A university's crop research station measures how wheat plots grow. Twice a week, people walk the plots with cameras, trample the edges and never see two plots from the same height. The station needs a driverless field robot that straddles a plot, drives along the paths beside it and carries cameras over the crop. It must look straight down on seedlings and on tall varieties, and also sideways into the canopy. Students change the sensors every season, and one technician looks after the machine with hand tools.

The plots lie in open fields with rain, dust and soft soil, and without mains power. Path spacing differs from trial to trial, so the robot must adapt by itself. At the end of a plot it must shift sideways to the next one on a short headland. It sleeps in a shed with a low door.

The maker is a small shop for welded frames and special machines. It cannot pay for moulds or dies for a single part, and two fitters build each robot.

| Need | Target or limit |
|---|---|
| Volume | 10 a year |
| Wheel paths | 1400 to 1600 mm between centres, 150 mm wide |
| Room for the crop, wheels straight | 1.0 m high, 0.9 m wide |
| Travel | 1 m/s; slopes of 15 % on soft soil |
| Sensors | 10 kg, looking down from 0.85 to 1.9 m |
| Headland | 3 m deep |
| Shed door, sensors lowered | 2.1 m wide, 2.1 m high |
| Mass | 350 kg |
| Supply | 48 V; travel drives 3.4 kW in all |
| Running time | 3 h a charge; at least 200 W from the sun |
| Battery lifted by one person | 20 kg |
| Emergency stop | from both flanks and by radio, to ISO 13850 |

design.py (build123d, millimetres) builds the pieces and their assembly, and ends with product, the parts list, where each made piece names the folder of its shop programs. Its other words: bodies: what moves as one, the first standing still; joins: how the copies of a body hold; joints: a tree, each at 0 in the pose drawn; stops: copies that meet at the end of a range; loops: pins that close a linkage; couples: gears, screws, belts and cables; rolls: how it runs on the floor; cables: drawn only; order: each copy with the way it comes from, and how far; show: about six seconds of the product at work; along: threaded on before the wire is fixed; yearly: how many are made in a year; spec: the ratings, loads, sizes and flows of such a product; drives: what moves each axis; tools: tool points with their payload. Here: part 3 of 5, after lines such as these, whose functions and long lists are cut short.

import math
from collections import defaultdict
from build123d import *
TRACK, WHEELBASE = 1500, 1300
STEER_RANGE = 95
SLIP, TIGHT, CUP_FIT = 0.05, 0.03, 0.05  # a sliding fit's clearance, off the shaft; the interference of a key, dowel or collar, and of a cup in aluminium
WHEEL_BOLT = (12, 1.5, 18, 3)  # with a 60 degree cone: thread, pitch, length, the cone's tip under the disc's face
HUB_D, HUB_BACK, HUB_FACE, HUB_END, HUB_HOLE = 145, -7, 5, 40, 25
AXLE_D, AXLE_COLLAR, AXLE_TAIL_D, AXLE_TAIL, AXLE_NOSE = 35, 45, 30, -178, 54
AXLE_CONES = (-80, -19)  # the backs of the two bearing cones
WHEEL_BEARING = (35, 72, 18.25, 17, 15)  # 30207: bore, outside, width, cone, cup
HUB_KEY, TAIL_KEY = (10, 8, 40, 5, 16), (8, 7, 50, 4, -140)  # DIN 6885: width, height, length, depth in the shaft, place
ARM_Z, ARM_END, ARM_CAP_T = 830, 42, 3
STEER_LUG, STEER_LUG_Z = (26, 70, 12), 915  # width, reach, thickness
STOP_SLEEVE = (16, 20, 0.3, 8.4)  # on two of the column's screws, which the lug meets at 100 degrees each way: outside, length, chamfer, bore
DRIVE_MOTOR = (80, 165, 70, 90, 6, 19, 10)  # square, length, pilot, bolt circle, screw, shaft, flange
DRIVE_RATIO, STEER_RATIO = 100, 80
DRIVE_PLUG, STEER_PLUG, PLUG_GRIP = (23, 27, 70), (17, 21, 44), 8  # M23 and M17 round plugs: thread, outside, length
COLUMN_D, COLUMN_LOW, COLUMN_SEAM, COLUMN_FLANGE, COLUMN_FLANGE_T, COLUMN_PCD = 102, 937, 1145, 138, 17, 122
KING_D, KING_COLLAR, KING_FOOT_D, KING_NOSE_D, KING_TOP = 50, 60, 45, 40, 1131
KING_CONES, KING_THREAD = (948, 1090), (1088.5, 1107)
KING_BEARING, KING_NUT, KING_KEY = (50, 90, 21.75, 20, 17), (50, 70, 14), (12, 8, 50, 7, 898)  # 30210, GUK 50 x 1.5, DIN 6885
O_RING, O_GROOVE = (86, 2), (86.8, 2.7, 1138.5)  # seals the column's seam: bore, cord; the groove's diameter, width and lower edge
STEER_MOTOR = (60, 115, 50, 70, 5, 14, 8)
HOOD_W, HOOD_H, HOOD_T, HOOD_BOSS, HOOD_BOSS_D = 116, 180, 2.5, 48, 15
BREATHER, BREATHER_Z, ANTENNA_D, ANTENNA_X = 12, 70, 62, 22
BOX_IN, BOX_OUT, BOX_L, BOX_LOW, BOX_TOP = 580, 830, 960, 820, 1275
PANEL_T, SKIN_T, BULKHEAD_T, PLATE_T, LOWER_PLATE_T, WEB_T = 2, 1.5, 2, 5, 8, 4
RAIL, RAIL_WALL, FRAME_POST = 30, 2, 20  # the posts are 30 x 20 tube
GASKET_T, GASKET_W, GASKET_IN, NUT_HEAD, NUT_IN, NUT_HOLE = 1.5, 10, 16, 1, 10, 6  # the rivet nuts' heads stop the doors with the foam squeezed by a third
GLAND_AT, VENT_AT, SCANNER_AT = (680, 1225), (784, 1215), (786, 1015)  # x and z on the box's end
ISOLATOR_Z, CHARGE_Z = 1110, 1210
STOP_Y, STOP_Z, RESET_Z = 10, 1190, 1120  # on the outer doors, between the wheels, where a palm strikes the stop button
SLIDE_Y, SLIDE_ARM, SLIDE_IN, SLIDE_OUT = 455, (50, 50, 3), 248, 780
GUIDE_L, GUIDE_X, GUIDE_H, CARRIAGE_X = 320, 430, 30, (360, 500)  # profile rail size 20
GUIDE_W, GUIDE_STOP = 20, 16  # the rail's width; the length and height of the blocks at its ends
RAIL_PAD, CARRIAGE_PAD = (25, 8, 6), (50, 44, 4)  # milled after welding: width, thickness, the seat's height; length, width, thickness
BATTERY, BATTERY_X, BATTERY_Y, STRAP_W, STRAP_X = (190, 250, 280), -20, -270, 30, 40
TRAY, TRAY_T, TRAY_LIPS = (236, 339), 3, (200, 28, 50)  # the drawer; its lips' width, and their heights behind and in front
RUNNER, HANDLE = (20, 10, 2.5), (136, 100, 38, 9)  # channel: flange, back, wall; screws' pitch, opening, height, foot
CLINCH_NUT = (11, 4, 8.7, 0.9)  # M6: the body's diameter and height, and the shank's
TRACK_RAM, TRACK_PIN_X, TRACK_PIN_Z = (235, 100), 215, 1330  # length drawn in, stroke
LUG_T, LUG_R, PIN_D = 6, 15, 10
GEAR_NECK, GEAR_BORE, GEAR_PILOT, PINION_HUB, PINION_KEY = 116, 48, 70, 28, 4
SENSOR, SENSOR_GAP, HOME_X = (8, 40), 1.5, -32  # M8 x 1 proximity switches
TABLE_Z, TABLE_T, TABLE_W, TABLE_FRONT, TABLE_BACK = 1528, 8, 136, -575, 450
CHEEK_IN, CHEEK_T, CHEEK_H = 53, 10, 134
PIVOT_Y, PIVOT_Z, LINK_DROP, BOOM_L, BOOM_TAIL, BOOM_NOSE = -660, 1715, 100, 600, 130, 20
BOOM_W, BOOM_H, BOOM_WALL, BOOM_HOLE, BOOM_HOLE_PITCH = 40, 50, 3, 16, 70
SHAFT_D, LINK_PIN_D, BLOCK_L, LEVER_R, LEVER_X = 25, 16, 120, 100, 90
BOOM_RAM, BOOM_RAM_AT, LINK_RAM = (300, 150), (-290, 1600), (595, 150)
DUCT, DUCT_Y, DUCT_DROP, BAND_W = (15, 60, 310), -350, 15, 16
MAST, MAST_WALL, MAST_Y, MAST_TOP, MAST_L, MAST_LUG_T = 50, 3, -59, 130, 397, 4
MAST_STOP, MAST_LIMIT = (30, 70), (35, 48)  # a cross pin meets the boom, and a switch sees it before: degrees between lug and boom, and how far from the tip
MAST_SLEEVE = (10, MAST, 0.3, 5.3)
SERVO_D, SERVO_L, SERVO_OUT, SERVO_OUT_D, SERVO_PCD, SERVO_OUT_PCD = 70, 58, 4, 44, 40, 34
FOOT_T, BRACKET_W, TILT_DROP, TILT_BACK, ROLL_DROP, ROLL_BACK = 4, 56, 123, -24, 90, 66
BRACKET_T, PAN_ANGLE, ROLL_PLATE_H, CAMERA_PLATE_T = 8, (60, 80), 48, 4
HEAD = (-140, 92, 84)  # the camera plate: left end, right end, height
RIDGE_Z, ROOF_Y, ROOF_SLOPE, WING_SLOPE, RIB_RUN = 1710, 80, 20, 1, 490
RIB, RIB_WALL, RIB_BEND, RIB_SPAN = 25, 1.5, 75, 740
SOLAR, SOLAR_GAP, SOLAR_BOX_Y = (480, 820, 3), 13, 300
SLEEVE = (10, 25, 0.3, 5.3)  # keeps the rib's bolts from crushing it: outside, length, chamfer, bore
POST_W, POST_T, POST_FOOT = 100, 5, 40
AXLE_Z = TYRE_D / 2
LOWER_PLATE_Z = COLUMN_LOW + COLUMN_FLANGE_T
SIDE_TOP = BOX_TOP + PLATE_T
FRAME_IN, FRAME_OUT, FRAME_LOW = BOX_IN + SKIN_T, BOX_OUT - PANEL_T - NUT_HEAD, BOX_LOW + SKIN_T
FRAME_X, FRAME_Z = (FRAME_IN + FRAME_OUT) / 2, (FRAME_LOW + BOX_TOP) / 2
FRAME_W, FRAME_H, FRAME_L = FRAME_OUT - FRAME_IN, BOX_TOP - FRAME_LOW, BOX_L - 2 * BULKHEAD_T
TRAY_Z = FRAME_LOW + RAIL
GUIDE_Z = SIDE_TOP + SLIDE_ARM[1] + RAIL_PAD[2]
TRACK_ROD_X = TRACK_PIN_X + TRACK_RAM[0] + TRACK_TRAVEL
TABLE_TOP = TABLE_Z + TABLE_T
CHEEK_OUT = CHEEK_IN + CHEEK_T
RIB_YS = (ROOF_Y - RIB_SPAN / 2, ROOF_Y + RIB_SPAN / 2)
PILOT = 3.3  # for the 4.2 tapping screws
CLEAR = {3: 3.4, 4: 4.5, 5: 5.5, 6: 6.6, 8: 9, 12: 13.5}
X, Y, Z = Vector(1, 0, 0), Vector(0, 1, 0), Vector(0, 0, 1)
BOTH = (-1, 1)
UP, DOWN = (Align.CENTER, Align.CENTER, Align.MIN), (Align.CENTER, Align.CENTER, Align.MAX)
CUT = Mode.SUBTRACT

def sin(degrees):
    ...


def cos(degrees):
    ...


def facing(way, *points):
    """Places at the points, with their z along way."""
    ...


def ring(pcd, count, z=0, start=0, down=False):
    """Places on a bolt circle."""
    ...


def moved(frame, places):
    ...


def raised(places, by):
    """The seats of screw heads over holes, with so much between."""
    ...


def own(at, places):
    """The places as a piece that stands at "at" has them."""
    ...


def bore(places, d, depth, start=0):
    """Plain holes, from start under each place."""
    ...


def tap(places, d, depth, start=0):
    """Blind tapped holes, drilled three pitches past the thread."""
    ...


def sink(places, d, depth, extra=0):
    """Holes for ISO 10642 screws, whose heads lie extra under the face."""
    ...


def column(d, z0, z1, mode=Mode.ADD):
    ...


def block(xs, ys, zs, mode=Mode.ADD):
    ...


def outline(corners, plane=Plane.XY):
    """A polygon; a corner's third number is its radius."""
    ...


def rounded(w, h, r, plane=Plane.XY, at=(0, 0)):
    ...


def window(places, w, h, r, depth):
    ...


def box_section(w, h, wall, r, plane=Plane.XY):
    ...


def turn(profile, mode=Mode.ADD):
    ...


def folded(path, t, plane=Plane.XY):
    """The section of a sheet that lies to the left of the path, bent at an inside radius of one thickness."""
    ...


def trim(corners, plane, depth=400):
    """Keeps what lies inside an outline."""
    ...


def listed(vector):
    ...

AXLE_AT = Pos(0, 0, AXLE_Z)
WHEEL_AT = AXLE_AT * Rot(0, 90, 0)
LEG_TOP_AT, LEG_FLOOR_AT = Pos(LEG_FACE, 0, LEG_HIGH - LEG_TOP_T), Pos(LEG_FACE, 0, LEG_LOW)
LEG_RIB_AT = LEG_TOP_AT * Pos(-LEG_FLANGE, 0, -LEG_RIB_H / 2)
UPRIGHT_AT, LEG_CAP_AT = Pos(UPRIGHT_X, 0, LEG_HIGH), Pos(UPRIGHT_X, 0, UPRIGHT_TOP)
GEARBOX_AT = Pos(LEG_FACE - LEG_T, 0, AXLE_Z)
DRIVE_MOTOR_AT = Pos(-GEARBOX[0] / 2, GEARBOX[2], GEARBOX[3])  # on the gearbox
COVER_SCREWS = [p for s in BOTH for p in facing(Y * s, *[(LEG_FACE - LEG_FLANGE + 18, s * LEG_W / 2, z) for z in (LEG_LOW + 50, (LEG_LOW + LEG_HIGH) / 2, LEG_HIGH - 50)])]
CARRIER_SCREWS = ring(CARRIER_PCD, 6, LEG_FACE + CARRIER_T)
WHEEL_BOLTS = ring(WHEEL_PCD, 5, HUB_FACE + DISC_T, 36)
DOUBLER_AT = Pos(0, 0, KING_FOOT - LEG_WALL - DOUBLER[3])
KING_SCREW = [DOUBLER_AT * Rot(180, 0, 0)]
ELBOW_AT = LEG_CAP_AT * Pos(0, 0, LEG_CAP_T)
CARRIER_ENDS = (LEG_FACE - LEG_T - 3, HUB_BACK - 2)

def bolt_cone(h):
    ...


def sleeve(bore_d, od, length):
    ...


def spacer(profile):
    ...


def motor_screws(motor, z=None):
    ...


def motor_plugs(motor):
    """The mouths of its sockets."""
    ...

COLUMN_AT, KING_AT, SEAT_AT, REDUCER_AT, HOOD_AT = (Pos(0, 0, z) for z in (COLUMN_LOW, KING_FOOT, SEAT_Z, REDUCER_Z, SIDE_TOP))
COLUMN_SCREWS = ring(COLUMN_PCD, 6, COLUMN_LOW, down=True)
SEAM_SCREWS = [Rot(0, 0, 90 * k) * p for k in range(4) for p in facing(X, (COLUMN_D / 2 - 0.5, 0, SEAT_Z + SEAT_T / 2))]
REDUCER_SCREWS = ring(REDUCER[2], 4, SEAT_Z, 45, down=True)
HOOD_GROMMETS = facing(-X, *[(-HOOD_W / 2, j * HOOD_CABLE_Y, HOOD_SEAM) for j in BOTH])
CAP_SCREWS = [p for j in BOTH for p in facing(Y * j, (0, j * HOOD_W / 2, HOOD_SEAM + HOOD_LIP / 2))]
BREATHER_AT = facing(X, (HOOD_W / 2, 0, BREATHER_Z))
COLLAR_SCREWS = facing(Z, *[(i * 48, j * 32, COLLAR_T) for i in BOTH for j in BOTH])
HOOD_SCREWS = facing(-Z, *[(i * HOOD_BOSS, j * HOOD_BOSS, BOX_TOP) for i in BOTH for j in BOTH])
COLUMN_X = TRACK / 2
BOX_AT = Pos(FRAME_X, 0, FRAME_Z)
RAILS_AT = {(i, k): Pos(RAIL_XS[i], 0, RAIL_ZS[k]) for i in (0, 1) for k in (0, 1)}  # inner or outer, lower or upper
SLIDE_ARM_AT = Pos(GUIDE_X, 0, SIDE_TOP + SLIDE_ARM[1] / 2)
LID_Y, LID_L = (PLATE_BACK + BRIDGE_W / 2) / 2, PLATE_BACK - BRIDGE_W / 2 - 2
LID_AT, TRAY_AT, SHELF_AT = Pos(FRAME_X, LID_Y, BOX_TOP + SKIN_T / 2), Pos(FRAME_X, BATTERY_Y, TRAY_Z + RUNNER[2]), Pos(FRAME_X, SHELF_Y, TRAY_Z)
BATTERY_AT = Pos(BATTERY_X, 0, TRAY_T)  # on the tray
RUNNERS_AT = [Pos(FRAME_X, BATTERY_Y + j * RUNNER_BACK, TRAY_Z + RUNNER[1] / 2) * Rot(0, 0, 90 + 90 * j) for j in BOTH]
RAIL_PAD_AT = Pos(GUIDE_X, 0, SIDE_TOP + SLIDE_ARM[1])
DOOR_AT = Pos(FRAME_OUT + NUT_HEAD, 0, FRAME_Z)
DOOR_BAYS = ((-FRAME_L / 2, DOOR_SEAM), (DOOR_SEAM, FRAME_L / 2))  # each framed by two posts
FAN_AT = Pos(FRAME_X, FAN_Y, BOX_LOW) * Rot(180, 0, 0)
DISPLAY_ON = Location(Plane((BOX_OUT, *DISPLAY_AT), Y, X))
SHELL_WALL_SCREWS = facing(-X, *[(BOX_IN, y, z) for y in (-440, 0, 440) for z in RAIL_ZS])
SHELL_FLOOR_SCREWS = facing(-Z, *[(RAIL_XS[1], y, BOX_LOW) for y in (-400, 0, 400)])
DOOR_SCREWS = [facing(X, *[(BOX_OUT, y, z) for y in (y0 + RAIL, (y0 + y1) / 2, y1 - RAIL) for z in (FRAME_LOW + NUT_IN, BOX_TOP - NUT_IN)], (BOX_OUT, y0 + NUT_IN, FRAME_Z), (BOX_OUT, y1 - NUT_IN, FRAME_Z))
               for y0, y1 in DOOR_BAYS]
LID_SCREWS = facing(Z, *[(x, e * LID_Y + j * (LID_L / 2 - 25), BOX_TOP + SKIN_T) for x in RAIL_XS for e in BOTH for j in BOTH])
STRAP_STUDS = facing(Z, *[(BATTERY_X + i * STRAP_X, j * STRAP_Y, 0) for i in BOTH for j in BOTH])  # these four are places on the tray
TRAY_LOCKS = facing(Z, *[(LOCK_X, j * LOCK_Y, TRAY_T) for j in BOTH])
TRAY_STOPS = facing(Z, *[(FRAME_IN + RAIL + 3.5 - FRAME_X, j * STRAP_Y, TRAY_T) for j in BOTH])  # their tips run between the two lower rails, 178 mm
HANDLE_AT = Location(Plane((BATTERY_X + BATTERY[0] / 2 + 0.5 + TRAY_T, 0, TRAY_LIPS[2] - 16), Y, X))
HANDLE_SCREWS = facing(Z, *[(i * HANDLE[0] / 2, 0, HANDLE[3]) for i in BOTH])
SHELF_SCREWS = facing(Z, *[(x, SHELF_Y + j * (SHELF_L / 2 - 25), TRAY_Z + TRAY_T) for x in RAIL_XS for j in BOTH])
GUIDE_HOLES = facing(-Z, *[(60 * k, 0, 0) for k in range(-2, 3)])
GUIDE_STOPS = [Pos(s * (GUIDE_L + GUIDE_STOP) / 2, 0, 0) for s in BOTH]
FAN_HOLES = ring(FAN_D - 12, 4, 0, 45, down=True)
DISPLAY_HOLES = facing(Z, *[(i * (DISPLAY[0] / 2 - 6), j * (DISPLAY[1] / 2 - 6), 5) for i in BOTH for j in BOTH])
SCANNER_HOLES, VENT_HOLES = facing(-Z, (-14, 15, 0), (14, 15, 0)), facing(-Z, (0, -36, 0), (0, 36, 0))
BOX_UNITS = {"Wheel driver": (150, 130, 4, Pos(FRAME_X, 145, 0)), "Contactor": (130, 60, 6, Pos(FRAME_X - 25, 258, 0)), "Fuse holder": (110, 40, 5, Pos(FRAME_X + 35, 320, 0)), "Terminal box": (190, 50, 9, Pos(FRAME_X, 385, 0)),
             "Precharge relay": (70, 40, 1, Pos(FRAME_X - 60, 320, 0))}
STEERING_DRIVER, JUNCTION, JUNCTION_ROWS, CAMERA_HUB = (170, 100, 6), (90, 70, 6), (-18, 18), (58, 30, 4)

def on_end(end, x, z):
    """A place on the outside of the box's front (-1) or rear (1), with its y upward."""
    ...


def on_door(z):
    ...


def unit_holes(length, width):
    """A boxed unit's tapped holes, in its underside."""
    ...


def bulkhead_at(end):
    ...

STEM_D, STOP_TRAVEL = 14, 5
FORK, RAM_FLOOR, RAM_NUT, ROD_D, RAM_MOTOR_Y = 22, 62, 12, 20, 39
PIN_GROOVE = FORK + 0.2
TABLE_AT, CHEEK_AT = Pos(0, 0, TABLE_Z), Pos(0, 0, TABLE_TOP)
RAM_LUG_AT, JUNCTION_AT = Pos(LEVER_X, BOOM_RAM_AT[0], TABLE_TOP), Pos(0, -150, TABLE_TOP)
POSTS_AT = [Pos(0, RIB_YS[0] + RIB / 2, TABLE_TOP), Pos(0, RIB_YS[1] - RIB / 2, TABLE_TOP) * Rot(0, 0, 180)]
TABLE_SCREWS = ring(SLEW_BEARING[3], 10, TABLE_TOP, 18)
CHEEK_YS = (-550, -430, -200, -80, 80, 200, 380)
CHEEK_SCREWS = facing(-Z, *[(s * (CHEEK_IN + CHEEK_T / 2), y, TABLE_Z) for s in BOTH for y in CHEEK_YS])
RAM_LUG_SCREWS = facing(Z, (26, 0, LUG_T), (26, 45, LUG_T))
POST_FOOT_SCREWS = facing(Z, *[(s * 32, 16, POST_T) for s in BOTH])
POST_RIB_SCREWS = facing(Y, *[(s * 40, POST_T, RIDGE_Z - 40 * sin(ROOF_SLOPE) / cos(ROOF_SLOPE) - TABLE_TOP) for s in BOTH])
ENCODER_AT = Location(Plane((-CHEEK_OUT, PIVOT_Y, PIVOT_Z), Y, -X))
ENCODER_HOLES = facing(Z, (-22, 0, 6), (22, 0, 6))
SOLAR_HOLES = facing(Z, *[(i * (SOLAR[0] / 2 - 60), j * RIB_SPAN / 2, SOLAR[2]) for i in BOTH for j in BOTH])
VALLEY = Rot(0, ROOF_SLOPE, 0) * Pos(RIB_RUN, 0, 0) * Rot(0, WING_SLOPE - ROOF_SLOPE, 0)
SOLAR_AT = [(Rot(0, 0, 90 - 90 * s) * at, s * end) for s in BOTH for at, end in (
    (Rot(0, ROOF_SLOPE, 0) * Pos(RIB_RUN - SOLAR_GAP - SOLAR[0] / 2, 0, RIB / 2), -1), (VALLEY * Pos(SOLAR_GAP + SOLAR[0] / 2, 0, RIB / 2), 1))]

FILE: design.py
def make_turntable():
    half, tab = TABLE_W / 2, (BOOM_RAM_AT[0] - 25, BOOM_RAM_AT[0] + 70)
    with BuildPart() as part:
        extrude(outline([(-half, TABLE_FRONT, 6), (half, TABLE_FRONT, 6), (half, tab[0] - 40, 20), (LEVER_X + 45, tab[0], 8), (LEVER_X + 45, tab[1], 8), (half, tab[1] + 40, 20), (half, TABLE_BACK, 6), (-half, TABLE_BACK, 6)]), amount=TABLE_T)
        column(GEAR_NECK + 54, 0, TABLE_T)
        Hole((GEAR_PILOT + 0.6) / 2)
        window(facing(Z, (0, -430, TABLE_T), (0, 230, TABLE_T)), 70, 210, 20, TABLE_T)
        bore(own(TABLE_AT, TABLE_SCREWS), CLEAR[5], TABLE_T)
        sink(own(TABLE_AT, CHEEK_SCREWS), 5, TABLE_T)
        bore(own(TABLE_AT, moved(RAM_LUG_AT, RAM_LUG_SCREWS)), 6, TABLE_T, LUG_T)
        bore(own(TABLE_AT, [at * p for at in POSTS_AT for p in POST_FOOT_SCREWS]), 5, TABLE_T, POST_T)
        sink(own(TABLE_AT, moved(Pos(0, 0, -TABLE_T) * JUNCTION_AT, unit_holes(*JUNCTION[:2]))), 4, TABLE_T)
    return part.part


def cheek(encoder):
    """About its underside, in the plane x = 0."""
    pivot, boss, roof = PIVOT_Z - TABLE_TOP, 34, RIB_YS[0] - RIB
    with BuildPart() as part:
        extrude(outline([(TABLE_FRONT + 5, 0), (TABLE_BACK - 55, 0), (TABLE_BACK - 55, 28, 6), (roof + 110, 48, 40), (roof, CHEEK_H, 15), (PIVOT_Y + 100, CHEEK_H, 30), (PIVOT_Y + 25, pivot + boss, 25),
                         (PIVOT_Y - boss, pivot + boss, 30), (PIVOT_Y - 22, pivot - LINK_DROP - 10, 30)], Plane.YZ), amount=CHEEK_T / 2, both=True)
        extrude(outline([(PIVOT_Y + 22, pivot - 42, 4), (PIVOT_Y + 30, pivot - LINK_DROP - 5, 8), (PIVOT_Y + 85, 42, 4), (PIVOT_Y + 50, pivot - 52, 8)], Plane.YZ), amount=CHEEK_T, both=True, mode=CUT)
        bore(facing(X, (CHEEK_T / 2, PIVOT_Y, pivot)), SHAFT_D + 3, CHEEK_T)
        bore(facing(X, (CHEEK_T / 2, PIVOT_Y, pivot - LINK_DROP)), LINK_PIN_D, CHEEK_T)
        tap(facing(-Z, *[(0, y, 0) for y in CHEEK_YS]), 5, 14)
        if encoder:
            bore(own(CHEEK_AT * Pos(CHEEK_T / 2 - CHEEK_OUT, 0), moved(ENCODER_AT, ENCODER_HOLES)), 4, CHEEK_T, 6)
    return part.part


def make_left_cheek():
    return cheek(encoder=True)


def make_right_cheek():
    return cheek(encoder=False)


def make_actuator_lug():
    pin, half = BOOM_RAM_AT[1] - TABLE_TOP, LUG_T / 2
    with BuildPart() as part:
        extrude(folded([(-half, pin + LUG_R), (-half, 0), (42, 0)], LUG_T, Plane.XZ), amount=70, both=True)
        trim([(-LUG_R, -1), (60, -1), (60, 4 * LUG_T + 6, 5), (LUG_R - 3, pin + LUG_R, 14), (-LUG_R, pin + LUG_R, 14)], Plane.YZ)
        bore(facing(X, (half, 0, pin)), PIN_D, LUG_T)
        bore(RAM_LUG_SCREWS, CLEAR[6], LUG_T)
    return part.part


def make_roof_post():
    top, half = RIDGE_Z - TABLE_TOP + 11, POST_W / 2
    shoulder = top - half * sin(ROOF_SLOPE) / cos(ROOF_SLOPE)
    with BuildPart() as part:
        extrude(folded([(0, top), (0, 0), (POST_FOOT, 0)], POST_T, Plane.YZ), amount=half, both=True)
        trim([(-half, -1), (half, -1), (half, shoulder, 3), (0, top, 30), (-half, shoulder, 3)], Plane.XZ)
        window(facing(Y, (0, POST_T, 88)), 64, 84, 12, POST_T)  # the arm's cables pass
        bore(POST_FOOT_SCREWS + POST_RIB_SCREWS, CLEAR[5], POST_T)
    return part.part


RIB_PATH = [Vector(s * p.X, 0, p.Z) for s, points in ((-1, ((VALLEY * Pos(RIB_RUN, 0, 0)).position, VALLEY.position, Vector())), (1, (VALLEY.position, (VALLEY * Pos(RIB_RUN, 0, 0)).position))) for p in points]


def make_roof_rib():
    """About the ridge."""
    with BuildPart() as part:
        with BuildLine() as path:
            FilletPolyline(*RIB_PATH, radius=RIB_BEND)
        sweep(box_section(RIB, RIB, RIB_WALL, 2 * RIB_WALL, Plane(RIB_PATH[0], Y, RIB_PATH[1] - RIB_PATH[0])), path.wire())
        bore([at * Pos(i * (SOLAR[0] / 2 - 60), 0, 0) for at, _ in SOLAR_AT for i in BOTH], PILOT, RIB_WALL)
        bore(moved(Pos(0, RIB / 2, TABLE_TOP - RIDGE_Z), POST_RIB_SCREWS), CLEAR[5], RIB, POST_T)
        bore(moved(Pos(0, RIB / 2, TABLE_TOP - RIDGE_Z), POST_RIB_SCREWS), SLEEVE[0] + 0.5, RIB_WALL, POST_T + RIB - RIB_WALL)
    return part.part


def make_solar_panel():
    with BuildPart() as part:
        extrude(rounded(*SOLAR[:2], 8), amount=SOLAR[2])
        bore(SOLAR_HOLES, 5, SOLAR[2])
        window(facing(Z, (0, SOLAR_BOX_Y, SOLAR[2])), 56, 14, 6, SOLAR[2])  # the leads leave under the junction box
    return part.part


def make_solar_junction_box():
    with BuildPart() as part:
        extrude(rounded(104, 40, 6), amount=14)
        fillet(part.edges().group_by(Axis.Z)[-1], 3)
    return part.part


def make_boom_encoder():
    with BuildPart() as part:
        extrude(rounded(56, 38, 12), amount=6)
        turn([(0, 6), (17, 6), (17, 26, 2), (0, 26)])
        column(SHAFT_D + 2, 0, 5, CUT)
        bore(ENCODER_HOLES, CLEAR[4], 6)
    return part.part


def dry_bush(d, wall, length, flange):
    with BuildPart() as part:
        turn([(d / 2, wall - length), (d / 2 + wall, wall - length, 0.4), (d / 2 + wall, 0), (flange / 2, 0), (flange / 2, wall), (d / 2, wall, 0.5)])
    return part.part


# ---------------------------------------------------------------- boom: places about its pivot
BAND_YS = [-BOOM_HOLE_PITCH * (k + 0.5) for k in range(3, 7)]
BAND_SCREWS = facing(Z, *[(0, y, BOOM_H / 2 + SKIN_T) for y in BAND_YS])
DUCT_SCREWS = [p for s in BOTH for p in facing(X * s, *[(s * (BOOM_W / 2 + SKIN_T), y, 0) for y in BAND_YS[::3]])]  # their key holes lie under the bands
BLOCK_SCREWS = [p for s in BOTH for p in facing(Z * s, *[(0, j * 42, s * BOOM_H / 2) for j in BOTH])]
DOWEL = facing(Z, (0, 0, BOOM_H / 2))
SHAFT_ENDS = (-CHEEK_OUT - 1, LEVER_X + LUG_T / 2 + 5)


def make_boom():
    with BuildPart() as part:
        extrude(box_section(BOOM_W, BOOM_H, BOOM_WALL, 1, Plane.XZ.offset(-BOOM_TAIL)), amount=BOOM_TAIL + BOOM_L + BOOM_NOSE)
        bore(facing(X, (BOOM_W / 2, 0, 0)), SHAFT_D, BOOM_W)
        bore(facing(X, (BOOM_W / 2, -BOOM_L, 0)), LINK_PIN_D + 2, BOOM_W)
        bore(DOWEL, PIN_D + 0.5, BOOM_H)
        bore(BLOCK_SCREWS, CLEAR[6], BOOM_WALL)
        bore(facing(Z, *[(0, y, BOOM_H / 2) for y in (BOOM_TAIL - 35, *(-BOOM_HOLE_PITCH * k for k in range(2, 9)))]), BOOM_HOLE, BOOM_WALL)
        bore(BAND_SCREWS + DUCT_SCREWS, PILOT, BOOM_WALL, SKIN_T)
    return part.part


BLOCK = (BOOM_W - 2 * BOOM_WALL - 0.5, BLOCK_L, BOOM_H - 2 * BOOM_WALL - 0.3)


def make_boom_block():
    with BuildPart() as part:
        extrude(rounded(*BLOCK[1:], 3, Plane.YZ), amount=BLOCK[0] / 2, both=True)
        bore(facing(X, (BOOM_W / 2, 0, 0)), SHAFT_D, BOOM_W)
        bore(DOWEL, PIN_D - TIGHT, BOOM_H)
        bore(BLOCK_SCREWS[:2], 6, BOOM_H)
    return part.part


BOOM_SHAFT = [(0, SHAFT_ENDS[0]), ((SHAFT_D - SLIP) / 2, SHAFT_ENDS[0], 1), ((SHAFT_D - SLIP) / 2, SHAFT_ENDS[1], 1), (0, SHAFT_ENDS[1])]


def make_boom_shaft():
    """Along z, its dowel along x."""
    with BuildPart() as part:
        turn(BOOM_SHAFT)
        bore(facing(X, (SHAFT_D, 0, 0)), PIN_D, 2 * SHAFT_D)
    return part.part


def make_boom_lever():
    """Cranked forward, so that it clears the rod's fork."""
    with BuildPart() as part:
        extrude(outline([(24, 24, 23), (-30, 24, 23), (-42, -62, 30), (-14, -LEVER_R - 14, 14), (20, -LEVER_R - 14, 12), (-4, -62, 25), (24, -16, 20)], Plane.YZ), amount=LUG_T / 2, both=True)
        bore(facing(X, (LUG_T / 2, 0, 0)), SHAFT_D + 0.2, LUG_T)
        bore(facing(X, (LUG_T / 2, 0, -LEVER_R)), PIN_D, LUG_T)
    return part.part


def make_cable_duct():
    with BuildPart() as part:
        extrude(box_section(*DUCT[:2], SKIN_T, 0.5, Plane.XZ), amount=DUCT[2] / 2, both=True)
        mouths = facing(X, *[(DUCT[0] / 2, y - DUCT_Y, DUCT_DROP) for y in BAND_YS[::3]])
        bore(mouths, CLEAR[4], DUCT[0])
        bore(mouths, 9, SKIN_T)
    return part.part


def make_boom_band():
    half, low = BOOM_W / 2 + DUCT[0], -DUCT_DROP - DUCT[1] / 2
    with BuildPart() as part:
        extrude(folded([(-half, low), (-half, BOOM_H / 2), (half, BOOM_H / 2), (half, low)], SKIN_T, Plane.XZ), amount=BAND_W / 2, both=True)
        bore(facing(Z, (0, 0, BOOM_H / 2 + SKIN_T)), CLEAR[4], SKIN_T)
    return part.part


# acetal spacers that centre boom and link between the cheeks and the mast's lugs
SIDE_PLAY = 0.2  # at each face
BOOM_SPACER = sleeve(SHAFT_D + 0.2, 34, CHEEK_IN - 1.5 - BOOM_W / 2 - 2 * SIDE_PLAY)
LINK_SPACER = sleeve(LINK_PIN_D + 0.2, 24, CHEEK_IN - ROD_D / 2 - 2 * SIDE_PLAY)
TIP_SPACER = sleeve(LINK_PIN_D + 0.2, 24, (MAST - BOOM_W) / 2 - 1 - 2 * SIDE_PLAY)
EYE_SPACER = sleeve(LINK_PIN_D + 0.2, 24, (MAST - ROD_D) / 2 - 2 * SIDE_PLAY)


def make_boom_spacer():
    return spacer(BOOM_SPACER)


def make_link_spacer():
    return spacer(LINK_SPACER)


def make_tip_spacer():
    return spacer(TIP_SPACER)


def make_eye_spacer():
    return spacer(EYE_SPACER)


def pin_profile(half):
    return [(0, -half), ((LINK_PIN_D - SLIP) / 2, -half, 0.5), ((LINK_PIN_D - SLIP) / 2, half, 0.5), (0, half)]


# the pins pass right through cheeks and lugs; a washer screwed on each end keeps them there
LINK_SHAFT, MAST_PIN = pin_profile(CHEEK_OUT + SIDE_PLAY), pin_profile(MAST / 2 + MAST_LUG_T + SIDE_PLAY)
WASHER = (24, 2, 0.1, 8.4)  # ISO 7093 M8


def tapped_pin(profile):
    half = profile[-1][1]
    with BuildPart() as part:
        turn(profile)
        tap(facing(Z, (0, 0, half)) + facing(-Z, (0, 0, -half)), 8, 15)
    return part.part


def make_link_shaft():
    return tapped_pin(LINK_SHAFT)


def make_mast_pin():
    return tapped_pin(MAST_PIN)


# ---------------------------------------------------------------- mast and head: places about the boom's tip, then about the tilt axis
MAST_AT = Pos(0, MAST_Y, 0)
MAST_LOW = MAST_TOP - MAST_L
WRIST_AT = Pos(0, MAST_Y, MAST_LOW - TILT_DROP)
PAN_BACK = TILT_DROP - 3 * FOOT_T  # the pan servo's rear face
PAN_FACE, TILT_FACE, ROLL_FACE = PAN_BACK - SERVO_L - SERVO_OUT, TILT_BACK + SERVO_L + SERVO_OUT, ROLL_BACK - SERVO_L - SERVO_OUT
PAN_AT, TILT_AT = Location(Plane((0, 0, PAN_BACK), X, -Z)), Location(Plane((TILT_BACK, 0, 0), Y, X))
ROLL_AT, HEAD_AT = Location(Plane((0, ROLL_BACK, -ROLL_DROP), X, -Y)), Location(Plane((0, ROLL_FACE, -ROLL_DROP), X, -Y))
SERVO_REAR, SERVO_FRONT = ring(SERVO_PCD, 4, 0, 45, down=True), ring(SERVO_OUT_PCD, 4, SERVO_L + SERVO_OUT, 45)
MAST_LUG_SCREWS = facing(X, *[(MAST / 2 + MAST_LUG_T, MAST_Y + j * 12, z) for j in BOTH for z in (20, -LINK_DROP - 20)])
FOOT_HALF = MAST / 2 + FOOT_T + 0.2  # with room for two coats
FOOT_SCREWS = facing(X, *[(FOOT_HALF, MAST_Y + j * 12, MAST_LOW + 22) for j in BOTH])
CLIPS_AT = [Location(Plane((s * MAST / 2, MAST_Y + 10, -190), Y * -1, X * s)) for s in BOTH]
# cameras on the plate: width, height, depth, place along the plate, place upward
CAMERAS = {"Depth camera": (90, 28, 26, -93, 6), "Multispectral camera": (78, 70, 56, 0, -6), "Thermal camera": (46, 56, 46, 66, -14)}
CAMERA_HUB_AT = Pos(CAMERAS["Depth camera"][3], -16, 0) * Rot(180, 0, 0)  # on the plate's back
ROLL_PLATE_SCREWS = facing(X, *[(TILT_FACE + BRACKET_T, ROLL_BACK + BRACKET_T / 2, z - ROLL_DROP) for z in (-18, -6, 6, 18)])


def over_boom(angle, along, gap):
    """A place on the right lug's outside, gap over the boom's top when lug and boom stand at this angle."""
    off = BOOM_H / 2 + gap
    return facing(X, (MAST / 2 + MAST_LUG_T, along * sin(angle) - off * cos(angle), along * cos(angle) + off * sin(angle)))[0]


MAST_STOP_AT, MAST_LIMIT_AT = over_boom(*MAST_STOP, MAST_SLEEVE[0] / 2), over_boom(*MAST_LIMIT, 0)
LIMIT_SWITCH_AT = MAST_LIMIT_AT * Pos(0, 0, (BOOM_W - MAST) / 2 - MAST_LUG_T + SENSOR_GAP)


def camera_holes(name):
    w, h, *_ = CAMERAS[name]
    return facing(-Z, *[(i * (w / 2 - 5), -20 if h > 68 else 0, 0) for i in BOTH])  # the middle one's lie outside the servo


def camera_at(name):
    return Pos(*CAMERAS[name][3:], CAMERA_PLATE_T)


def make_mast():
    with BuildPart() as part:
        extrude(box_section(MAST, MAST, MAST_WALL, 1, Plane.XY.offset(MAST_LOW)), amount=MAST_L)
        bore(own(MAST_AT, MAST_LUG_SCREWS), CLEAR[5], MAST, MAST_LUG_T)
        bore(own(MAST_AT, FOOT_SCREWS), CLEAR[5], 2 * FOOT_HALF)
        bore(own(MAST_AT, CLIPS_AT), PILOT, MAST_WALL)
    return part.part


def make_mast_lug():
    front, (_, y, z), middle = MAST_Y - MAST / 2 + 2, MAST_STOP_AT.position, Pos((MAST + MAST_LUG_T) / 2, 0)
    with BuildPart() as part:
        extrude(outline([(front, 34, 5), (MAST_Y + 25, 34, 20), (y - 8, z + 10, 9), (y + 10, z + 10, 9), (16, -14, 13), (-22, -LINK_DROP / 2, 30),
                         (16, 14 - LINK_DROP, 13), (16, -14 - LINK_DROP, 13), (MAST_Y + 25, -34 - LINK_DROP, 20), (front, -34 - LINK_DROP, 5)], Plane.YZ), amount=MAST_LUG_T / 2, both=True)
        bore(facing(X, *[(MAST_LUG_T / 2, 0, z) for z in (0, -LINK_DROP)]), LINK_PIN_D, MAST_LUG_T)
        bore(own(middle, MAST_LUG_SCREWS + [MAST_STOP_AT]), CLEAR[5], MAST_LUG_T)
        bore(own(middle, [MAST_LIMIT_AT]), SENSOR[0], MAST_LUG_T)
    return part.part


def make_mast_plug():
    inside = MAST - 2 * MAST_WALL
    with BuildPart() as part:
        extrude(rounded(MAST, MAST, 2), amount=4)
        extrude(rounded(inside, inside, 2), amount=-14)
        window(facing(-Z, (0, 0, -14)), inside - 4, inside - 4, 1, 14)
    return part.part


CLIP_LOOP = (17, 0, 6)


def make_cable_clip():
    with BuildPart() as part:
        block((-5, CLIP_LOOP[0]), (-6, 6), (0, 1.5))
        with Locations(*facing(Y, CLIP_LOOP)):
            Cylinder(6, 12)
            Cylinder(4.5, 12, mode=CUT)
        bore(facing(Z, (0, 0, 1.5)), CLEAR[4], 1.5)
    return part.part


def make_servo_case():
    """Its rear face on z = 0."""
    with BuildPart() as part:
        turn([(0, 0), (SERVO_D / 2, 0, 1.5), (SERVO_D / 2, SERVO_L, 1.5), (0, SERVO_L)])
        column(SERVO_OUT_D + 0.2, SERVO_L - 6, SERVO_L, CUT)
        column(SERVO_OUT_D + 8.2, SERVO_L - 12.1, SERVO_L - 5.9, CUT)
        bore(SERVO_REAR, 4, 9)
    return part.part


def make_servo_output():
    with BuildPart() as part:
        column(SERVO_OUT_D, SERVO_L - 6, SERVO_L + SERVO_OUT)
        column(SERVO_OUT_D + 8, SERVO_L - 12, SERVO_L - 6)
        bore(SERVO_FRONT, 4, 9)
    return part.part


def make_mast_foot():
    half, top = FOOT_HALF, TILT_DROP + 34
    with BuildPart() as part:
        extrude(folded([(-half, top), (-half, PAN_BACK), (half, PAN_BACK), (half, top)], FOOT_T, Plane.XZ), amount=MAST / 2, both=True)
        bore(raised(moved(PAN_AT, SERVO_REAR), FOOT_T), CLEAR[4], FOOT_T)
        bore(own(WRIST_AT, FOOT_SCREWS), CLEAR[5], 2 * half)
    return part.part

def make_pan_bracket():
    """A length of extruded angle."""
    back, half, (wide, high) = TILT_BACK - BRACKET_T, BRACKET_W / 2, PAN_ANGLE
    with BuildPart() as part:
        block((back, back + wide), (-half, half), (PAN_FACE - BRACKET_T, PAN_FACE))
        block((back, TILT_BACK), (-half, half), (PAN_FACE - high, PAN_FACE))
        bore(raised(moved(PAN_AT, SERVO_FRONT) + moved(TILT_AT, SERVO_REAR), BRACKET_T), CLEAR[4], BRACKET_T)
    return part.part


def make_tilt_bracket():
    """Cut away in front, where the cameras roll."""
    back, half, low = ROLL_BACK + BRACKET_T + 3, 24, -ROLL_DROP - ROLL_PLATE_H / 2 - 2
    with BuildPart() as part:
        extrude(outline([(-half, half, 23), (-half, -22, 22), (14, -42, 20), (14, low, 6), (back, low, 4), (back, -35, 20), (18, half, 20)], Plane.YZ.offset(TILT_FACE)), amount=BRACKET_T)
        bore(raised(moved(TILT_AT, SERVO_FRONT), BRACKET_T) + ROLL_PLATE_SCREWS, CLEAR[4], BRACKET_T)
    return part.part


def make_roll_plate():
    with BuildPart() as part:
        block((-ROLL_PLATE_H / 2, TILT_FACE), (ROLL_BACK, ROLL_BACK + BRACKET_T), (-ROLL_DROP - ROLL_PLATE_H / 2, ROLL_PLATE_H / 2 - ROLL_DROP))
        bore(raised(moved(ROLL_AT, SERVO_REAR), BRACKET_T), CLEAR[4], BRACKET_T)
        tap(ROLL_PLATE_SCREWS, 4, 14, BRACKET_T)
    return part.part


def make_camera_plate():
    (left, right, h), t = HEAD, CAMERA_PLATE_T
    with BuildPart() as part:
        extrude(outline([(left, 16, 5), (left, -24, 5), (-h / 2, -24, 5), (-h / 2, -h / 2, 5), (h / 2, -h / 2, 5), (h / 2, -24, 5), (right, -24, 5), (right, 16, 5), (h / 2, 16, 5), (h / 2 - 10, h / 2 - 4, 5), (10 - h / 2, h / 2 - 4, 5), (-h / 2, 16, 5)]), amount=t)
        sink(ring(SERVO_OUT_PCD, 4, t, 45), 4, t)
        bore([Pos(0, 0, -t) * camera_at(name) * p for name in CAMERAS for p in camera_holes(name)], CLEAR[4], t)
        bore(raised(moved(CAMERA_HUB_AT, unit_holes(*CAMERA_HUB[:2])), t), CLEAR[4], t)
    return part.part


def camera(name, lenses, d):
    """Its back on z = 0; the lenses look to -y."""
    w, h, depth, *_ = CAMERAS[name]
    with BuildPart() as part:
        extrude(rounded(w, h, 5), amount=depth)
        chamfer(part.edges().group_by(Axis.Z)[-1], 1.5)
        seats = facing(-Y, *[(x, -h / 2, depth / 2 + z) for x, z in lenses])
        with Locations(*seats):
            Cylinder(d / 2, 5, align=UP)
        bore(raised(seats, 5), d - 3, 2)
        if h > 68:
            window(facing(Z, (0, 4, depth)), 34, 36, 8, 10)  # its socket bay
        bore(camera_holes(name), 4, 8)
    return part.part


def make_depth_camera():
    return camera("Depth camera", [(-30, 0), (-8, 0), (14, 0), (32, 0)], 12)


def make_multispectral_camera():
    return camera("Multispectral camera", [(x, z) for x in (-22, 0, 22) for z in (-12, 12)], 16)


def make_thermal_camera():
    return camera("Thermal camera", [(0, 0)], 28)


# ---------------------------------------------------------------- screws: the head's seat on z = 0
SOCKET_HEAD = {4: 7, 5: 8.5, 6: 10, 8: 13, 12: 18}
BUTTON_HEAD = {3: 5.7, 4: 7.6, 5: 9.5, 6: 10.5, 8: 14}


def screw(name):
    kind, size = name.split(" screw M")
    d, length = map(int, size.split("x"))
    shank = [(0, -length), (d / 2, -length, min(0.12 * d, 0.6))]
    top = {"Cap": d, "Button": 0.55 * d}.get(kind, 0)
    with BuildPart() as part:
        if kind == "Cap":
            turn(shank + [(d / 2, 0), (SOCKET_HEAD[d] / 2, 0), (SOCKET_HEAD[d] / 2, d, d / 12), (0, d)])
        elif kind == "Button":
            r = BUTTON_HEAD[d] / 2
            turn(shank + [(d / 2, 0), (r, 0), (r, 0.15 * top), (0.9 * r, 0.4 * top), (0.68 * r, 0.76 * top), (0.42 * r, top), (0, top)])
        elif kind == "Countersunk":
            turn(shank + [(d / 2, -0.62 * d), (1.12 * d, 0), (0, 0)])
        else:
            turn(shank + [(d / 2, 0), (0, 0)])
        with BuildSketch(Plane.XY.offset(top)):
            RegularPolygon(d * {"Cap": 0.4, "Set": 0.25}.get(kind, 0.3), 6, major_radius=False)
        extrude(amount=-0.4 * d, mode=CUT)
    return part.part


def make_wheel_bolt():
    """The face of the wheel's disc lies on z = 0."""
    d, _, length, tip = WHEEL_BOLT
    collar = bolt_cone(8.5)[1]
    with BuildPart() as part:
        turn([(0, -tip - length), (d / 2, -tip - length, 0.8), (d / 2, -tip), (collar, 8.5 - tip), (collar, 10 - tip), (0, 10 - tip)])
        with BuildSketch(Plane.XY.offset(10 - tip)):
            RegularPolygon(17 / 2, 6, major_radius=False)
        extrude(amount=10)
    return part.part


def tapping_screw(length):
    with BuildPart() as part:
        turn([(0, -length), (0.4, -length), (2.1, 3.4 - length), (2.1, 0), (4, 0), (4, 2), (2.6, 3.5), (0, 3.5)])
    return part.part


def lock_nut(d, flats, body, high):
    with BuildPart() as part:
        with BuildSketch():
            RegularPolygon(flats / 2, 6, major_radius=False)
        extrude(amount=body)
        turn([(0, body), (0.47 * flats, body), (0.47 * flats, high, 0.11 * d), (0, high)])
        Hole(d / 2)
    return part.part


def rod(d, length, lead, bore_d=0):
    with BuildPart() as part:
        turn([(bore_d / 2, 0), (d / 2, 0, lead), (d / 2, length, lead), (bore_d / 2, length)])
    return part.part


# ---------------------------------------------------------------- putting it together
PLACES, BODIES = defaultdict(list), defaultdict(list, deck=[])
JOINS, JOINTS, COUPLES, LOOPS, STOPS, DRIVES, WHEELS, CABLES = ([] for _ in range(8))
HERE, OVER = Pos(0, 0, 0), Rot(180, 0, 0)


class Bench:
    """A sub-assembly in one frame, with its copies in the order in which they go together. Moves lead from a copy's place outward."""

    def __init__(self, name, frame, body):
        self.name, self.frame, self.body, self.steps = name, frame, body, []

    def at(self, point):
        return listed((self.frame * Pos(point)).position)

    def way(self, vector):
        return listed((self.frame * Pos(vector)).position - self.frame.position)

    def copy(self, piece, place=HERE, body=None):
        PLACES[piece].append(self.frame * place)
        BODIES[body or self.body].append(f"{piece}-{len(PLACES[piece])}")
        return BODIES[body or self.body][-1]

    def step(self, names, *moves):
        if len(moves) == 1:
            self.steps.append({"put": names, "from": self.way(moves[0].normalized()), "travel": round(moves[0].length)})
        else:
            self.steps.append({"put": names, "path": [self.way(move) for move in moves]} if moves else {"put": names})
        return names

    def put(self, piece, place=HERE, *moves, body=None, **joins):
        """One copy, joined to others by the kind that each keyword names."""
        name = self.step([self.copy(piece, place, body)], *moves)[0]
        JOINS.extend([name, other, kind] for kind, others in joins.items() for other in others)
        return name

    def unit(self, parts, *moves):
        """The parts of one bought unit: piece, place and body of each."""
        return self.step([self.copy(*part) for part in parts], *moves)

    def along(self, piece, places, travel=None, body=None, then=(), **joins):
        """Copies that each come in along their own axis; then: the rest of their way out."""
        rows = defaultdict(list)
        for place in places:
            rows[tuple(listed(place.z_axis.direction + Vector(2, 2, 2)))].append(place)
        names = []
        for row in rows.values():
            names += self.step([self.copy(piece, place, body) for place in row], row[0].z_axis.direction * (travel or float(piece.split("x")[-1]) + 6), *then)
        JOINS.extend([name, other, kind] for kind, others in joins.items() for name in names for other in others)
        return names

    def bolts(self, piece, places, grip, nut="Lock nut"):
        self.along(piece, places)
        self.along(nut, [p * Pos(0, 0, -grip) * OVER for p in places], 15)

    def take(self, other, *moves):
        self.steps.append({"group": other.name, "steps": other.steps})
        self.step(["@" + other.name], *moves)

    def joint(self, name, kind, on, moves, at, axis, limits=None, **more):
        JOINTS.append({"name": name, "type": kind, "on": on, "moves": moves, "at": self.at(at), "axis": self.way(axis), **({"range": [round(v, 2) for v in limits]} if limits else {}), **more})


def drive(joint, by, rated, peak, speed, brake=False):
    DRIVES.append({"joint": joint, "by": by, "rated": rated, "peak": peak, "speed": speed, "brake": brake})


def copies(piece, part):
    return [place * part for place in PLACES[piece]]


def taper_pair(kind, bearing, cones):
    """The cups and the cones of two bearings back to back, the lower first: piece and place of each."""
    seats = [Pos(0, 0, cones[0] + bearing[2]) * OVER, Pos(0, 0, cones[1] - bearing[2])]
    return [[(f"{kind} bearing {ring_name}", seat) for seat in seats] for ring_name in ("cup", "cone")]


def key_at(d, key):
    return Pos(d / 2 - key[3], 0, key[4])


def geared_motor(bench, kind, motor, at, rotor_body):
    """A servo motor on its reducer's face."""
    parts = bench.unit([(kind + " motor", at), (kind + " rotor", at, rotor_body)], Z * 60)
    bench.along(f"Cap screw M{motor[4]}x{2 * motor[6]}", moved(at, motor_screws(motor)), motor[1] + 20)
    return parts


def elbow_at(end):
    return ELBOW_AT * Rot(0, 0, 90 - 90 * end)


def build_leg(frame, corner, end):
    """The welded leg with its axle and wheel drive."""
    body, wheel, rotor = (f"{corner} {what}" for what in ("leg", "wheel", "wheel rotor"))
    leg = Bench(body, frame, body)
    channel = leg.put("Leg channel", AXLE_AT)
    leg.put("Leg floor", LEG_FLOOR_AT, Z * -30, weld=[channel])
    rib = leg.put("Leg rib", LEG_RIB_AT, X * -30, weld=[channel])
    top = leg.put("Leg top", LEG_TOP_AT, Z * 30, weld=[channel, rib])
    upright = leg.put("Leg upright", UPRIGHT_AT, Z * 30, weld=[top])
    leg.put("Leg cap", LEG_CAP_AT, Z * 30, weld=[upright])
    arm = leg.put("Leg arm", Pos(0, 0, ARM_Z), X * 30, weld=[upright])
    leg.put("Arm doubler", DOUBLER_AT, X * 80, weld=[arm])
    leg.put("Arm cap", Pos(ARM_END, 0, ARM_Z), X * 30, weld=[arm])
    hub = leg.put("Leg hub", KING_AT, Z * 30, weld=[arm])
    leg.put("Steering lug", Pos(0, 0, STEER_LUG_Z), X * -30, weld=[hub])
    leg.put("Cable elbow", elbow_at(end), Z * 30)

    cups, cones = taper_pair("Wheel", WHEEL_BEARING, AXLE_CONES)
    shaft = Bench(corner + " axle", frame * WHEEL_AT, wheel)
    axle = shaft.put("Axle")
    shaft.put(*cones[1], Z * -170, press=[axle])
    shaft.put("Axle spacer", Pos(0, 0, AXLE_CONES[0] + WHEEL_BEARING[3]), Z * -150)
    unit = Bench(corner + " axle unit", frame * WHEEL_AT, body)
    housing = unit.put("Axle housing")
    for s, cup in zip(BOTH, cups):
        unit.put(*cup, Z * s * 50, press=[housing])
    unit.take(shaft, Z * 190)
    unit.put(*cones[0], Z * -130, body=wheel)
    unit.put("Axle nut", Pos(0, 0, AXLE_CONES[0]) * OVER, Z * -110, body=wheel)
    unit.put("Axle seal", Pos(0, 0, CARRIER_ENDS[1]) * OVER, Z * 80, press=[housing])
    unit.put("Reducer key", key_at(AXLE_TAIL_D, TAIL_KEY), X * 20, body=wheel, press=[axle])
    unit.put("Hub key", key_at(AXLE_D, HUB_KEY), X * 20, body=wheel, press=[axle])
    leg.take(unit, X * 120)

    gear, motor_at = Bench(corner + " wheel drive", frame, body), GEARBOX_AT * DRIVE_MOTOR_AT
    _, output, pinion = gear.unit([("Wheel reducer", GEARBOX_AT), ("Wheel reducer output", WHEEL_AT, wheel), ("Wheel reducer input", motor_at, rotor)])
    motor = geared_motor(gear, "Wheel", DRIVE_MOTOR, motor_at, rotor)
    leg.take(gear, X * -130)
    leg.along("Cap screw M8x25", moved(WHEEL_AT, CARRIER_SCREWS))
    leg.along("Wheel motor plug", moved(motor_at, motor_plugs(DRIVE_MOTOR)), PLUG_GRIP + 4, then=[Y * -35, Z * -25, X * -130])
    leg.put("Wheel hub", WHEEL_AT, X * 70, body=wheel)
    leg.put("Axle nut", WHEEL_AT * Pos(0, 0, HUB_END), X * 30, body=wheel)
    leg.put("Drive cover", AXLE_AT, X * -130)
    leg.along("Button screw M5x8", COVER_SCREWS)

    leg.joint(wheel, "hinge", body, wheel, (0, 0, AXLE_Z), X)
    leg.joint(rotor, "hinge", body, rotor, motor_at.position, Z)
    COUPLES.append({"follows": rotor, "drive": wheel, "ratio": DRIVE_RATIO, "between": [pinion, output], "unit": True})
    drive(wheel, motor, 140, 300, 180, brake=True)  # the peaks of wheels and steering are the drivers' current limits
    return leg


def build_column(frame, corner, side):
    """The steering column with its bearings, reducer and motor."""
    leg, rotor, joint = (f"{corner} {what}" for what in ("leg", "steering rotor", "steering"))
    cups, cones = taper_pair("Kingpin", KING_BEARING, KING_CONES)
    shaft = Bench(corner + " kingpin", frame, leg)
    kingpin = shaft.put("Kingpin", KING_AT)
    shaft.put(*cones[0], Z * 200, press=[kingpin])
    shaft.put("Kingpin spacer", Pos(0, 0, KING_CONES[0] + KING_BEARING[3]), Z * 170)
    unit = Bench(corner + " column", frame, side)
    housing = unit.put("Kingpin housing", COLUMN_AT)
    for s, cup in zip(BOTH, cups):
        unit.put(*cup, Z * s * 100, press=[housing])
    unit.take(shaft, Z * -210)
    unit.put(*cones[1], Z * 100, body=leg)
    unit.put("Kingpin nut", Pos(0, 0, KING_CONES[1]), Z * 70, body=leg)
    unit.put("Kingpin seal", COLUMN_AT, Z * -100, press=[housing])
    unit.put("Kingpin key", key_at(KING_FOOT_D, KING_KEY), X * 20, body=leg, press=[kingpin])

    gear = Bench(corner + " steering drive", frame, side)
    top = gear.put("Reducer housing", SEAT_AT)
    gear.put("Column O-ring", Pos(0, 0, O_GROOVE[2] + O_GROOVE[1] / 2), Z * -30)
    _, output, sun = gear.unit([("Steering reducer", REDUCER_AT), ("Steering reducer output", REDUCER_AT, leg), ("Steering reducer input", HOOD_AT, rotor)], Z * 200)
    gear.along("Cap screw M6x25", REDUCER_SCREWS)
    motor = geared_motor(gear, "Steering", STEER_MOTOR, HOOD_AT, rotor)
    unit.take(gear, Z * 70)
    unit.along("Countersunk screw M6x16", SEAM_SCREWS)  # set in sealant

    unit.joint(joint, "hinge", side, leg, (0, 0, COLUMN_LOW), Z, (-STEER_RANGE, STEER_RANGE))
    unit.joint(rotor, "hinge", side, rotor, (0, 0, SIDE_TOP), Z)
    COUPLES.append({"follows": rotor, "drive": joint, "ratio": STEER_RATIO, "between": [sun, output], "unit": True})
    drive(joint, motor, 79, 160, 210)
    return unit, top


def pin_fork(bench, ram, z, body):
    """A clevis pin through an actuator's fork, with its clip."""
    seat = ram * facing(Y, (0, -FORK / 2, z))[0] * OVER
    pin = bench.along("Clevis pin", [seat], 40, body)
    bench.put("Pin clip", seat * Pos(0, 0, -PIN_GROOVE - 1.02), seat.x_axis.direction * -25, body=body, snap=pin)


def fit_units(bench, units, base, thickness, screw):
    """Boxed electronics on a sheet, screwed from underneath."""
    for name, length, width, _, at in units:
        bench.put(name, base * at, Z * 60)
    bench.along(screw, [base * at * p for _, length, width, _, at in units for p in raised(unit_holes(length, width), thickness)])


SIDES = {"right": Rot(0, 0, 0), "left": Rot(0, 0, 180)}
SHELF_TOP = Pos(0, 0, TRAY_Z + TRAY_T)
PANEL_DEVICES = (("Isolator", "Isolator knob", ISOLATOR_Z), ("Charging socket", None, CHARGE_Z))


def corner_name(hand, end):
    return ("front " if (end < 0) == (hand == "right") else "rear ") + hand


def build_drawer(hand):
    """The battery stays strapped to its tray, and is lifted off with the drawer run out."""
    drawer = Bench(hand + " battery drawer", SIDES[hand] * TRAY_AT, hand + " side")
    tray = drawer.put("Battery tray")
    for place in STRAP_STUDS:
        drawer.put("Strap stud", place, Z * -20, press=[tray])
    for place in moved(HANDLE_AT, raised(HANDLE_SCREWS, -HANDLE[3] - TRAY_T)):
        drawer.put("Handle stud", place, X * -30, press=[tray])
    drawer.along("Clinch nut", TRAY_STOPS, 10, press=[tray])
    drawer.put("Drawer handle", HANDLE_AT, X * 50)
    drawer.along("Lock nut", moved(HANDLE_AT, HANDLE_SCREWS), 15)
    drawer.put("Battery", BATTERY_AT, Z * 60)
    for i in BOTH:
        strap = Bench(f"{hand} {('inner', 'outer')[i > 0]} strap", drawer.frame * BATTERY_AT * Pos(i * STRAP_X, 0) * Rot(0, 0, 90), drawer.body)
        strap.put("Battery pad", Pos(0, 0, BATTERY[2]), Z * -300, glue=[strap.put("Battery strap")])
        drawer.take(strap, Z * 330)
    drawer.along("Lock nut", raised(STRAP_STUDS, TRAY_T + PANEL_T), 15)
    return drawer


def build_door(hand):
    """The electronics' door with the stop button; the right one also has the display and the reset button."""
    door_unit, name = Bench(hand + " door", SIDES[hand], hand + " side"), hand + " stop button"
    door_unit.put("Display door" if hand == "right" else "Plain door", DOOR_AT)
    seats = [on_door(STOP_Z)]
    parts = door_unit.unit([("Stop button", seats[0]), ("Stop button head", seats[0], name)], X * 70)
    door_unit.joint(name, "slide", door_unit.body, name, seats[0].position, X, (-STOP_TRAVEL, 0), holds_by=parts)  # it latches in, and is pulled out again
    STOPS.extend({"joint": name, "at": at, "between": parts} for at in (-STOP_TRAVEL, 0))
    if hand == "right":
        seats.append(on_door(RESET_Z))
        door_unit.put("Reset button", seats[1], X * 40)
        door_unit.put("Display", DISPLAY_ON, X * 50)
        door_unit.bolts("Button screw M3x12", moved(DISPLAY_ON, DISPLAY_HOLES), 5 + PANEL_T, "Small lock nut")
    door_unit.along("Panel nut", [seat * Pos(0, 0, -PANEL_T) * OVER for seat in seats], 60)
    return door_unit


def build_side(hand):
    """One side module, on its two wheels."""
    frame, body = SIDES[hand], hand + " side"
    side = Bench(body, frame, body)
    ends = [side.put("Scanner bulkhead", bulkhead_at(-1))]
    rails = {key: side.put(f"{('Lower', 'Upper')[key[1]]} {('inner', 'outer')[key[0]]} rail", at, Y * 30, weld=ends) for key, at in RAILS_AT.items()}
    ends.append(side.put("Switch bulkhead", bulkhead_at(1), Y * 30, weld=rails.values()))
    posts = {}
    for y0, y1 in DOOR_BAYS:
        for y, turned in ((y0 + RAIL / 2, HERE), (y1 - RAIL / 2, OVER)):
            wall = [ends[y > 0]] * (abs(y) > FRAME_L / 2 - RAIL)
            posts[y] = side.put("Door post", Pos(FRAME_OUT - FRAME_POST / 2, y, FRAME_Z) * turned, X * 30, weld=[rails[1, 0], rails[1, 1], *wall])
            if wall:
                side.put("Corner post", Pos(FRAME_IN + FRAME_POST / 2, y, FRAME_Z), X * -30, weld=[rails[0, 0], rails[0, 1], *wall])
    bridge = side.put("Bridge", Pos(FRAME_X, 0, BOX_TOP), Z * 30, weld=[rails[0, 1], rails[1, 1]])
    side.put("Side lug", Pos(TRACK_ROD_X, 0, TRACK_PIN_Z), Z * 30, weld=[bridge])
    for end, wall in zip(BOTH, ends):
        level = lambda z: Pos(COLUMN_X, end * WHEELBASE / 2, z) * (OVER if end > 0 else HERE)
        upper = side.put("Upper column plate", level(BOX_TOP + PLATE_T / 2), Z * 30, weld=[wall, rails[0, 1], rails[1, 1]])
        lower = side.put("Lower column plate", level(LOWER_PLATE_Z + LOWER_PLATE_T / 2), Y * end * 30, weld=[wall])
        side.put("Column web", level((BOX_TOP + LOWER_PLATE_Z + LOWER_PLATE_T) / 2), X * 100, weld=[wall, upper, lower])
        arm = side.put("Slide arm", Pos(0, end * SLIDE_Y, 0) * SLIDE_ARM_AT, Z * 30, weld=[upper])
        side.put("Rail pad", Pos(0, end * SLIDE_Y, 0) * RAIL_PAD_AT, Z * 30, weld=[arm])
    for at in RUNNERS_AT:
        side.put("Runner", at, Z * 2, X * 260, weld=[rails[0, 0], rails[1, 0]])

    for place in raised(sum(DOOR_SCREWS, []), -PANEL_T - NUT_HEAD):
        _, y, z = place.position
        side.put("Rivet nut", place, X * 20, crimp=[posts[min(posts, key=lambda at: abs(at - y))] if abs(z - FRAME_Z) < RAIL else rails[1, z > FRAME_Z]])
    for end in BOTH:
        guide = Pos(GUIDE_X, end * SLIDE_Y, GUIDE_Z)
        side.unit([("Guide rail", guide)] + [("Guide carriage", Pos(x, end * SLIDE_Y, GUIDE_Z), "deck") for x in CARRIAGE_X], Z * 30)
        side.along("Cap screw M6x16", moved(guide, raised(GUIDE_HOLES, RAIL_PAD[2] + SLIDE_ARM[2])), 70)
        side.along("Guide stop", moved(guide, GUIDE_STOPS), 30)
        side.along("Cap screw M6x25", moved(guide, raised(GUIDE_STOPS, GUIDE_STOP)))
        side.along("Cable gland", [on_end(end, *GLAND_AT)], 30)
        side.along("Gland nut", [on_end(end, *GLAND_AT) * Pos(0, 0, -BULKHEAD_T) * OVER], 20)
    side.along("Vent", [on_end(-1, *VENT_AT)], 20)
    JOINS.append([*side.unit([(piece, on_end(-1, *SCANNER_AT)) for piece in ("Scanner", "Scanner window")], Y * -30), "glue"])
    side.along("Button screw M4x10", raised(moved(on_end(-1, *VENT_AT), VENT_HOLES) + moved(on_end(-1, *SCANNER_AT), SCANNER_HOLES), BULKHEAD_T))
    for device, handle, z in PANEL_DEVICES:
        seat, name = on_end(1, SCANNER_AT[0], z), f"{hand} {device.lower()}"
        parts = side.unit([(device, seat)] + [(handle, seat, name)] * bool(handle), Y * 70)
        if handle:  # it turns on round, from detent to detent
            side.joint(name, "hinge", body, name, seat.position, Y, holds_by=parts)
        side.along("Panel nut", [seat * Pos(0, 0, -BULKHEAD_T) * OVER], 60)

    side.put("Box shell", BOX_AT, Vector(-30, 0, -40))
    side.along("Tapping screw 4.2x9.5", SHELL_WALL_SCREWS + SHELL_FLOOR_SCREWS)
    side.put("Filter fan", FAN_AT, Z * -30)
    side.along("Button screw M4x10", raised(moved(FAN_AT, FAN_HOLES), SKIN_T), 100, then=[Y * 150, X * 280])
    side.take(build_drawer(hand), X * 260)
    side.along("Cap screw M6x16", moved(TRAY_AT, raised(TRAY_STOPS, CLINCH_NUT[1])), 35, then=[X * 260])
    side.along("Thumb screw", moved(TRAY_AT, TRAY_LOCKS), 20, then=[X * 40])
    shelf = Bench(hand + " shelf", frame, body)
    shelf.put("Shelf", SHELF_AT)
    fit_units(shelf, [(name, *unit) for name, unit in BOX_UNITS.items()], SHELF_TOP, TRAY_T, "Button screw M4x10")
    side.take(shelf, Z * 6, X * 280)
    side.along("Tapping screw 4.2x9.5", SHELF_SCREWS, 100, then=[X * 280])

    for end in BOTH:
        corner, axis = corner_name(hand, end), Pos(COLUMN_X, end * WHEELBASE / 2, 0)
        unit, top = build_column(frame * axis, corner, body)
        side.take(unit, Z * -510)
        stops, hood_at = moved(axis, COLUMN_SCREWS[1::4]), axis * HOOD_AT
        side.along("Cap screw M8x25", [axis * p for k, p in enumerate(COLUMN_SCREWS) if k % 4 != 1])
        side.along("Stop sleeve", stops, 20)
        side.along("Cap screw M8x45", raised(stops, STOP_SLEEVE[1]))
        side.put("Column collar", hood_at, Z * 160, press=[top])
        side.along("Cap screw M6x16", moved(hood_at, COLLAR_SCREWS))
        hood = side.put("Motor hood", hood_at, Z * 160)
        for s, pair in zip(BOTH, (HOOD_SCREWS[:2], HOOD_SCREWS[2:])):
            side.along("Hood screw", moved(axis, pair), 30, then=[X * s * 200])
        side.along("Hood breather", moved(hood_at, BREATHER_AT), 20, snap=[hood])
        side.along("Steering motor plug", moved(hood_at, motor_plugs(STEER_MOTOR)), PLUG_GRIP + 1, then=[Z * 50])
        for piece, place in zip(("Power grommet", "Encoder grommet"), HOOD_GROMMETS):
            side.put(piece, hood_at * place, Z * 30)
        cap = side.put("Hood cap", hood_at, Z * 30)
        side.along("Hood screw", moved(hood_at, CAP_SCREWS), 25)
        if hand == "left":
            side.put("Antenna", hood_at * Pos(ANTENNA_X, 0, HOOD_H), Z * 20, glue=[cap])
        side.take(build_leg(frame * axis, corner, end), Z * -100)
        side.along("Cap screw M12x35", moved(axis, KING_SCREW), 95, corner + " leg")  # it draws the taper home
        wheel = corner + " wheel"
        _, tyre = side.unit([("Wheel rim", axis * WHEEL_AT, wheel), ("Tyre", axis * WHEEL_AT * (OVER if hand == "left" else HERE), wheel)], X * 200)
        side.along("Wheel bolt", moved(axis * WHEEL_AT, WHEEL_BOLTS), 30, wheel)
        WHEELS.append([wheel, tyre])
        lid = side.put("Box lid", Pos(0, (end - 1) * LID_Y, 0) * LID_AT, Z * 20, glue=[rails[0, 1], rails[1, 1]])  # bedded in sealant, which also fills the seams at its ends
        side.put("Grommet" if end > 0 else "Twin grommet", Pos(FRAME_X, end * LID_Y, BOX_TOP + SKIN_T), Z * 20, snap=[lid])
    side.along("Tapping screw 4.2x9.5", LID_SCREWS)

    for piece in ("Battery door gasket", "Door gasket"):
        side.put(piece, Pos(FRAME_OUT, 0, FRAME_Z), X * 20, glue=[rails[1, 0], rails[1, 1]])
    side.put("Battery door", DOOR_AT, X * 20)
    side.take(build_door(hand), X * 50)
    side.along("Button screw M4x16", sum(DOOR_SCREWS, []))
    return side
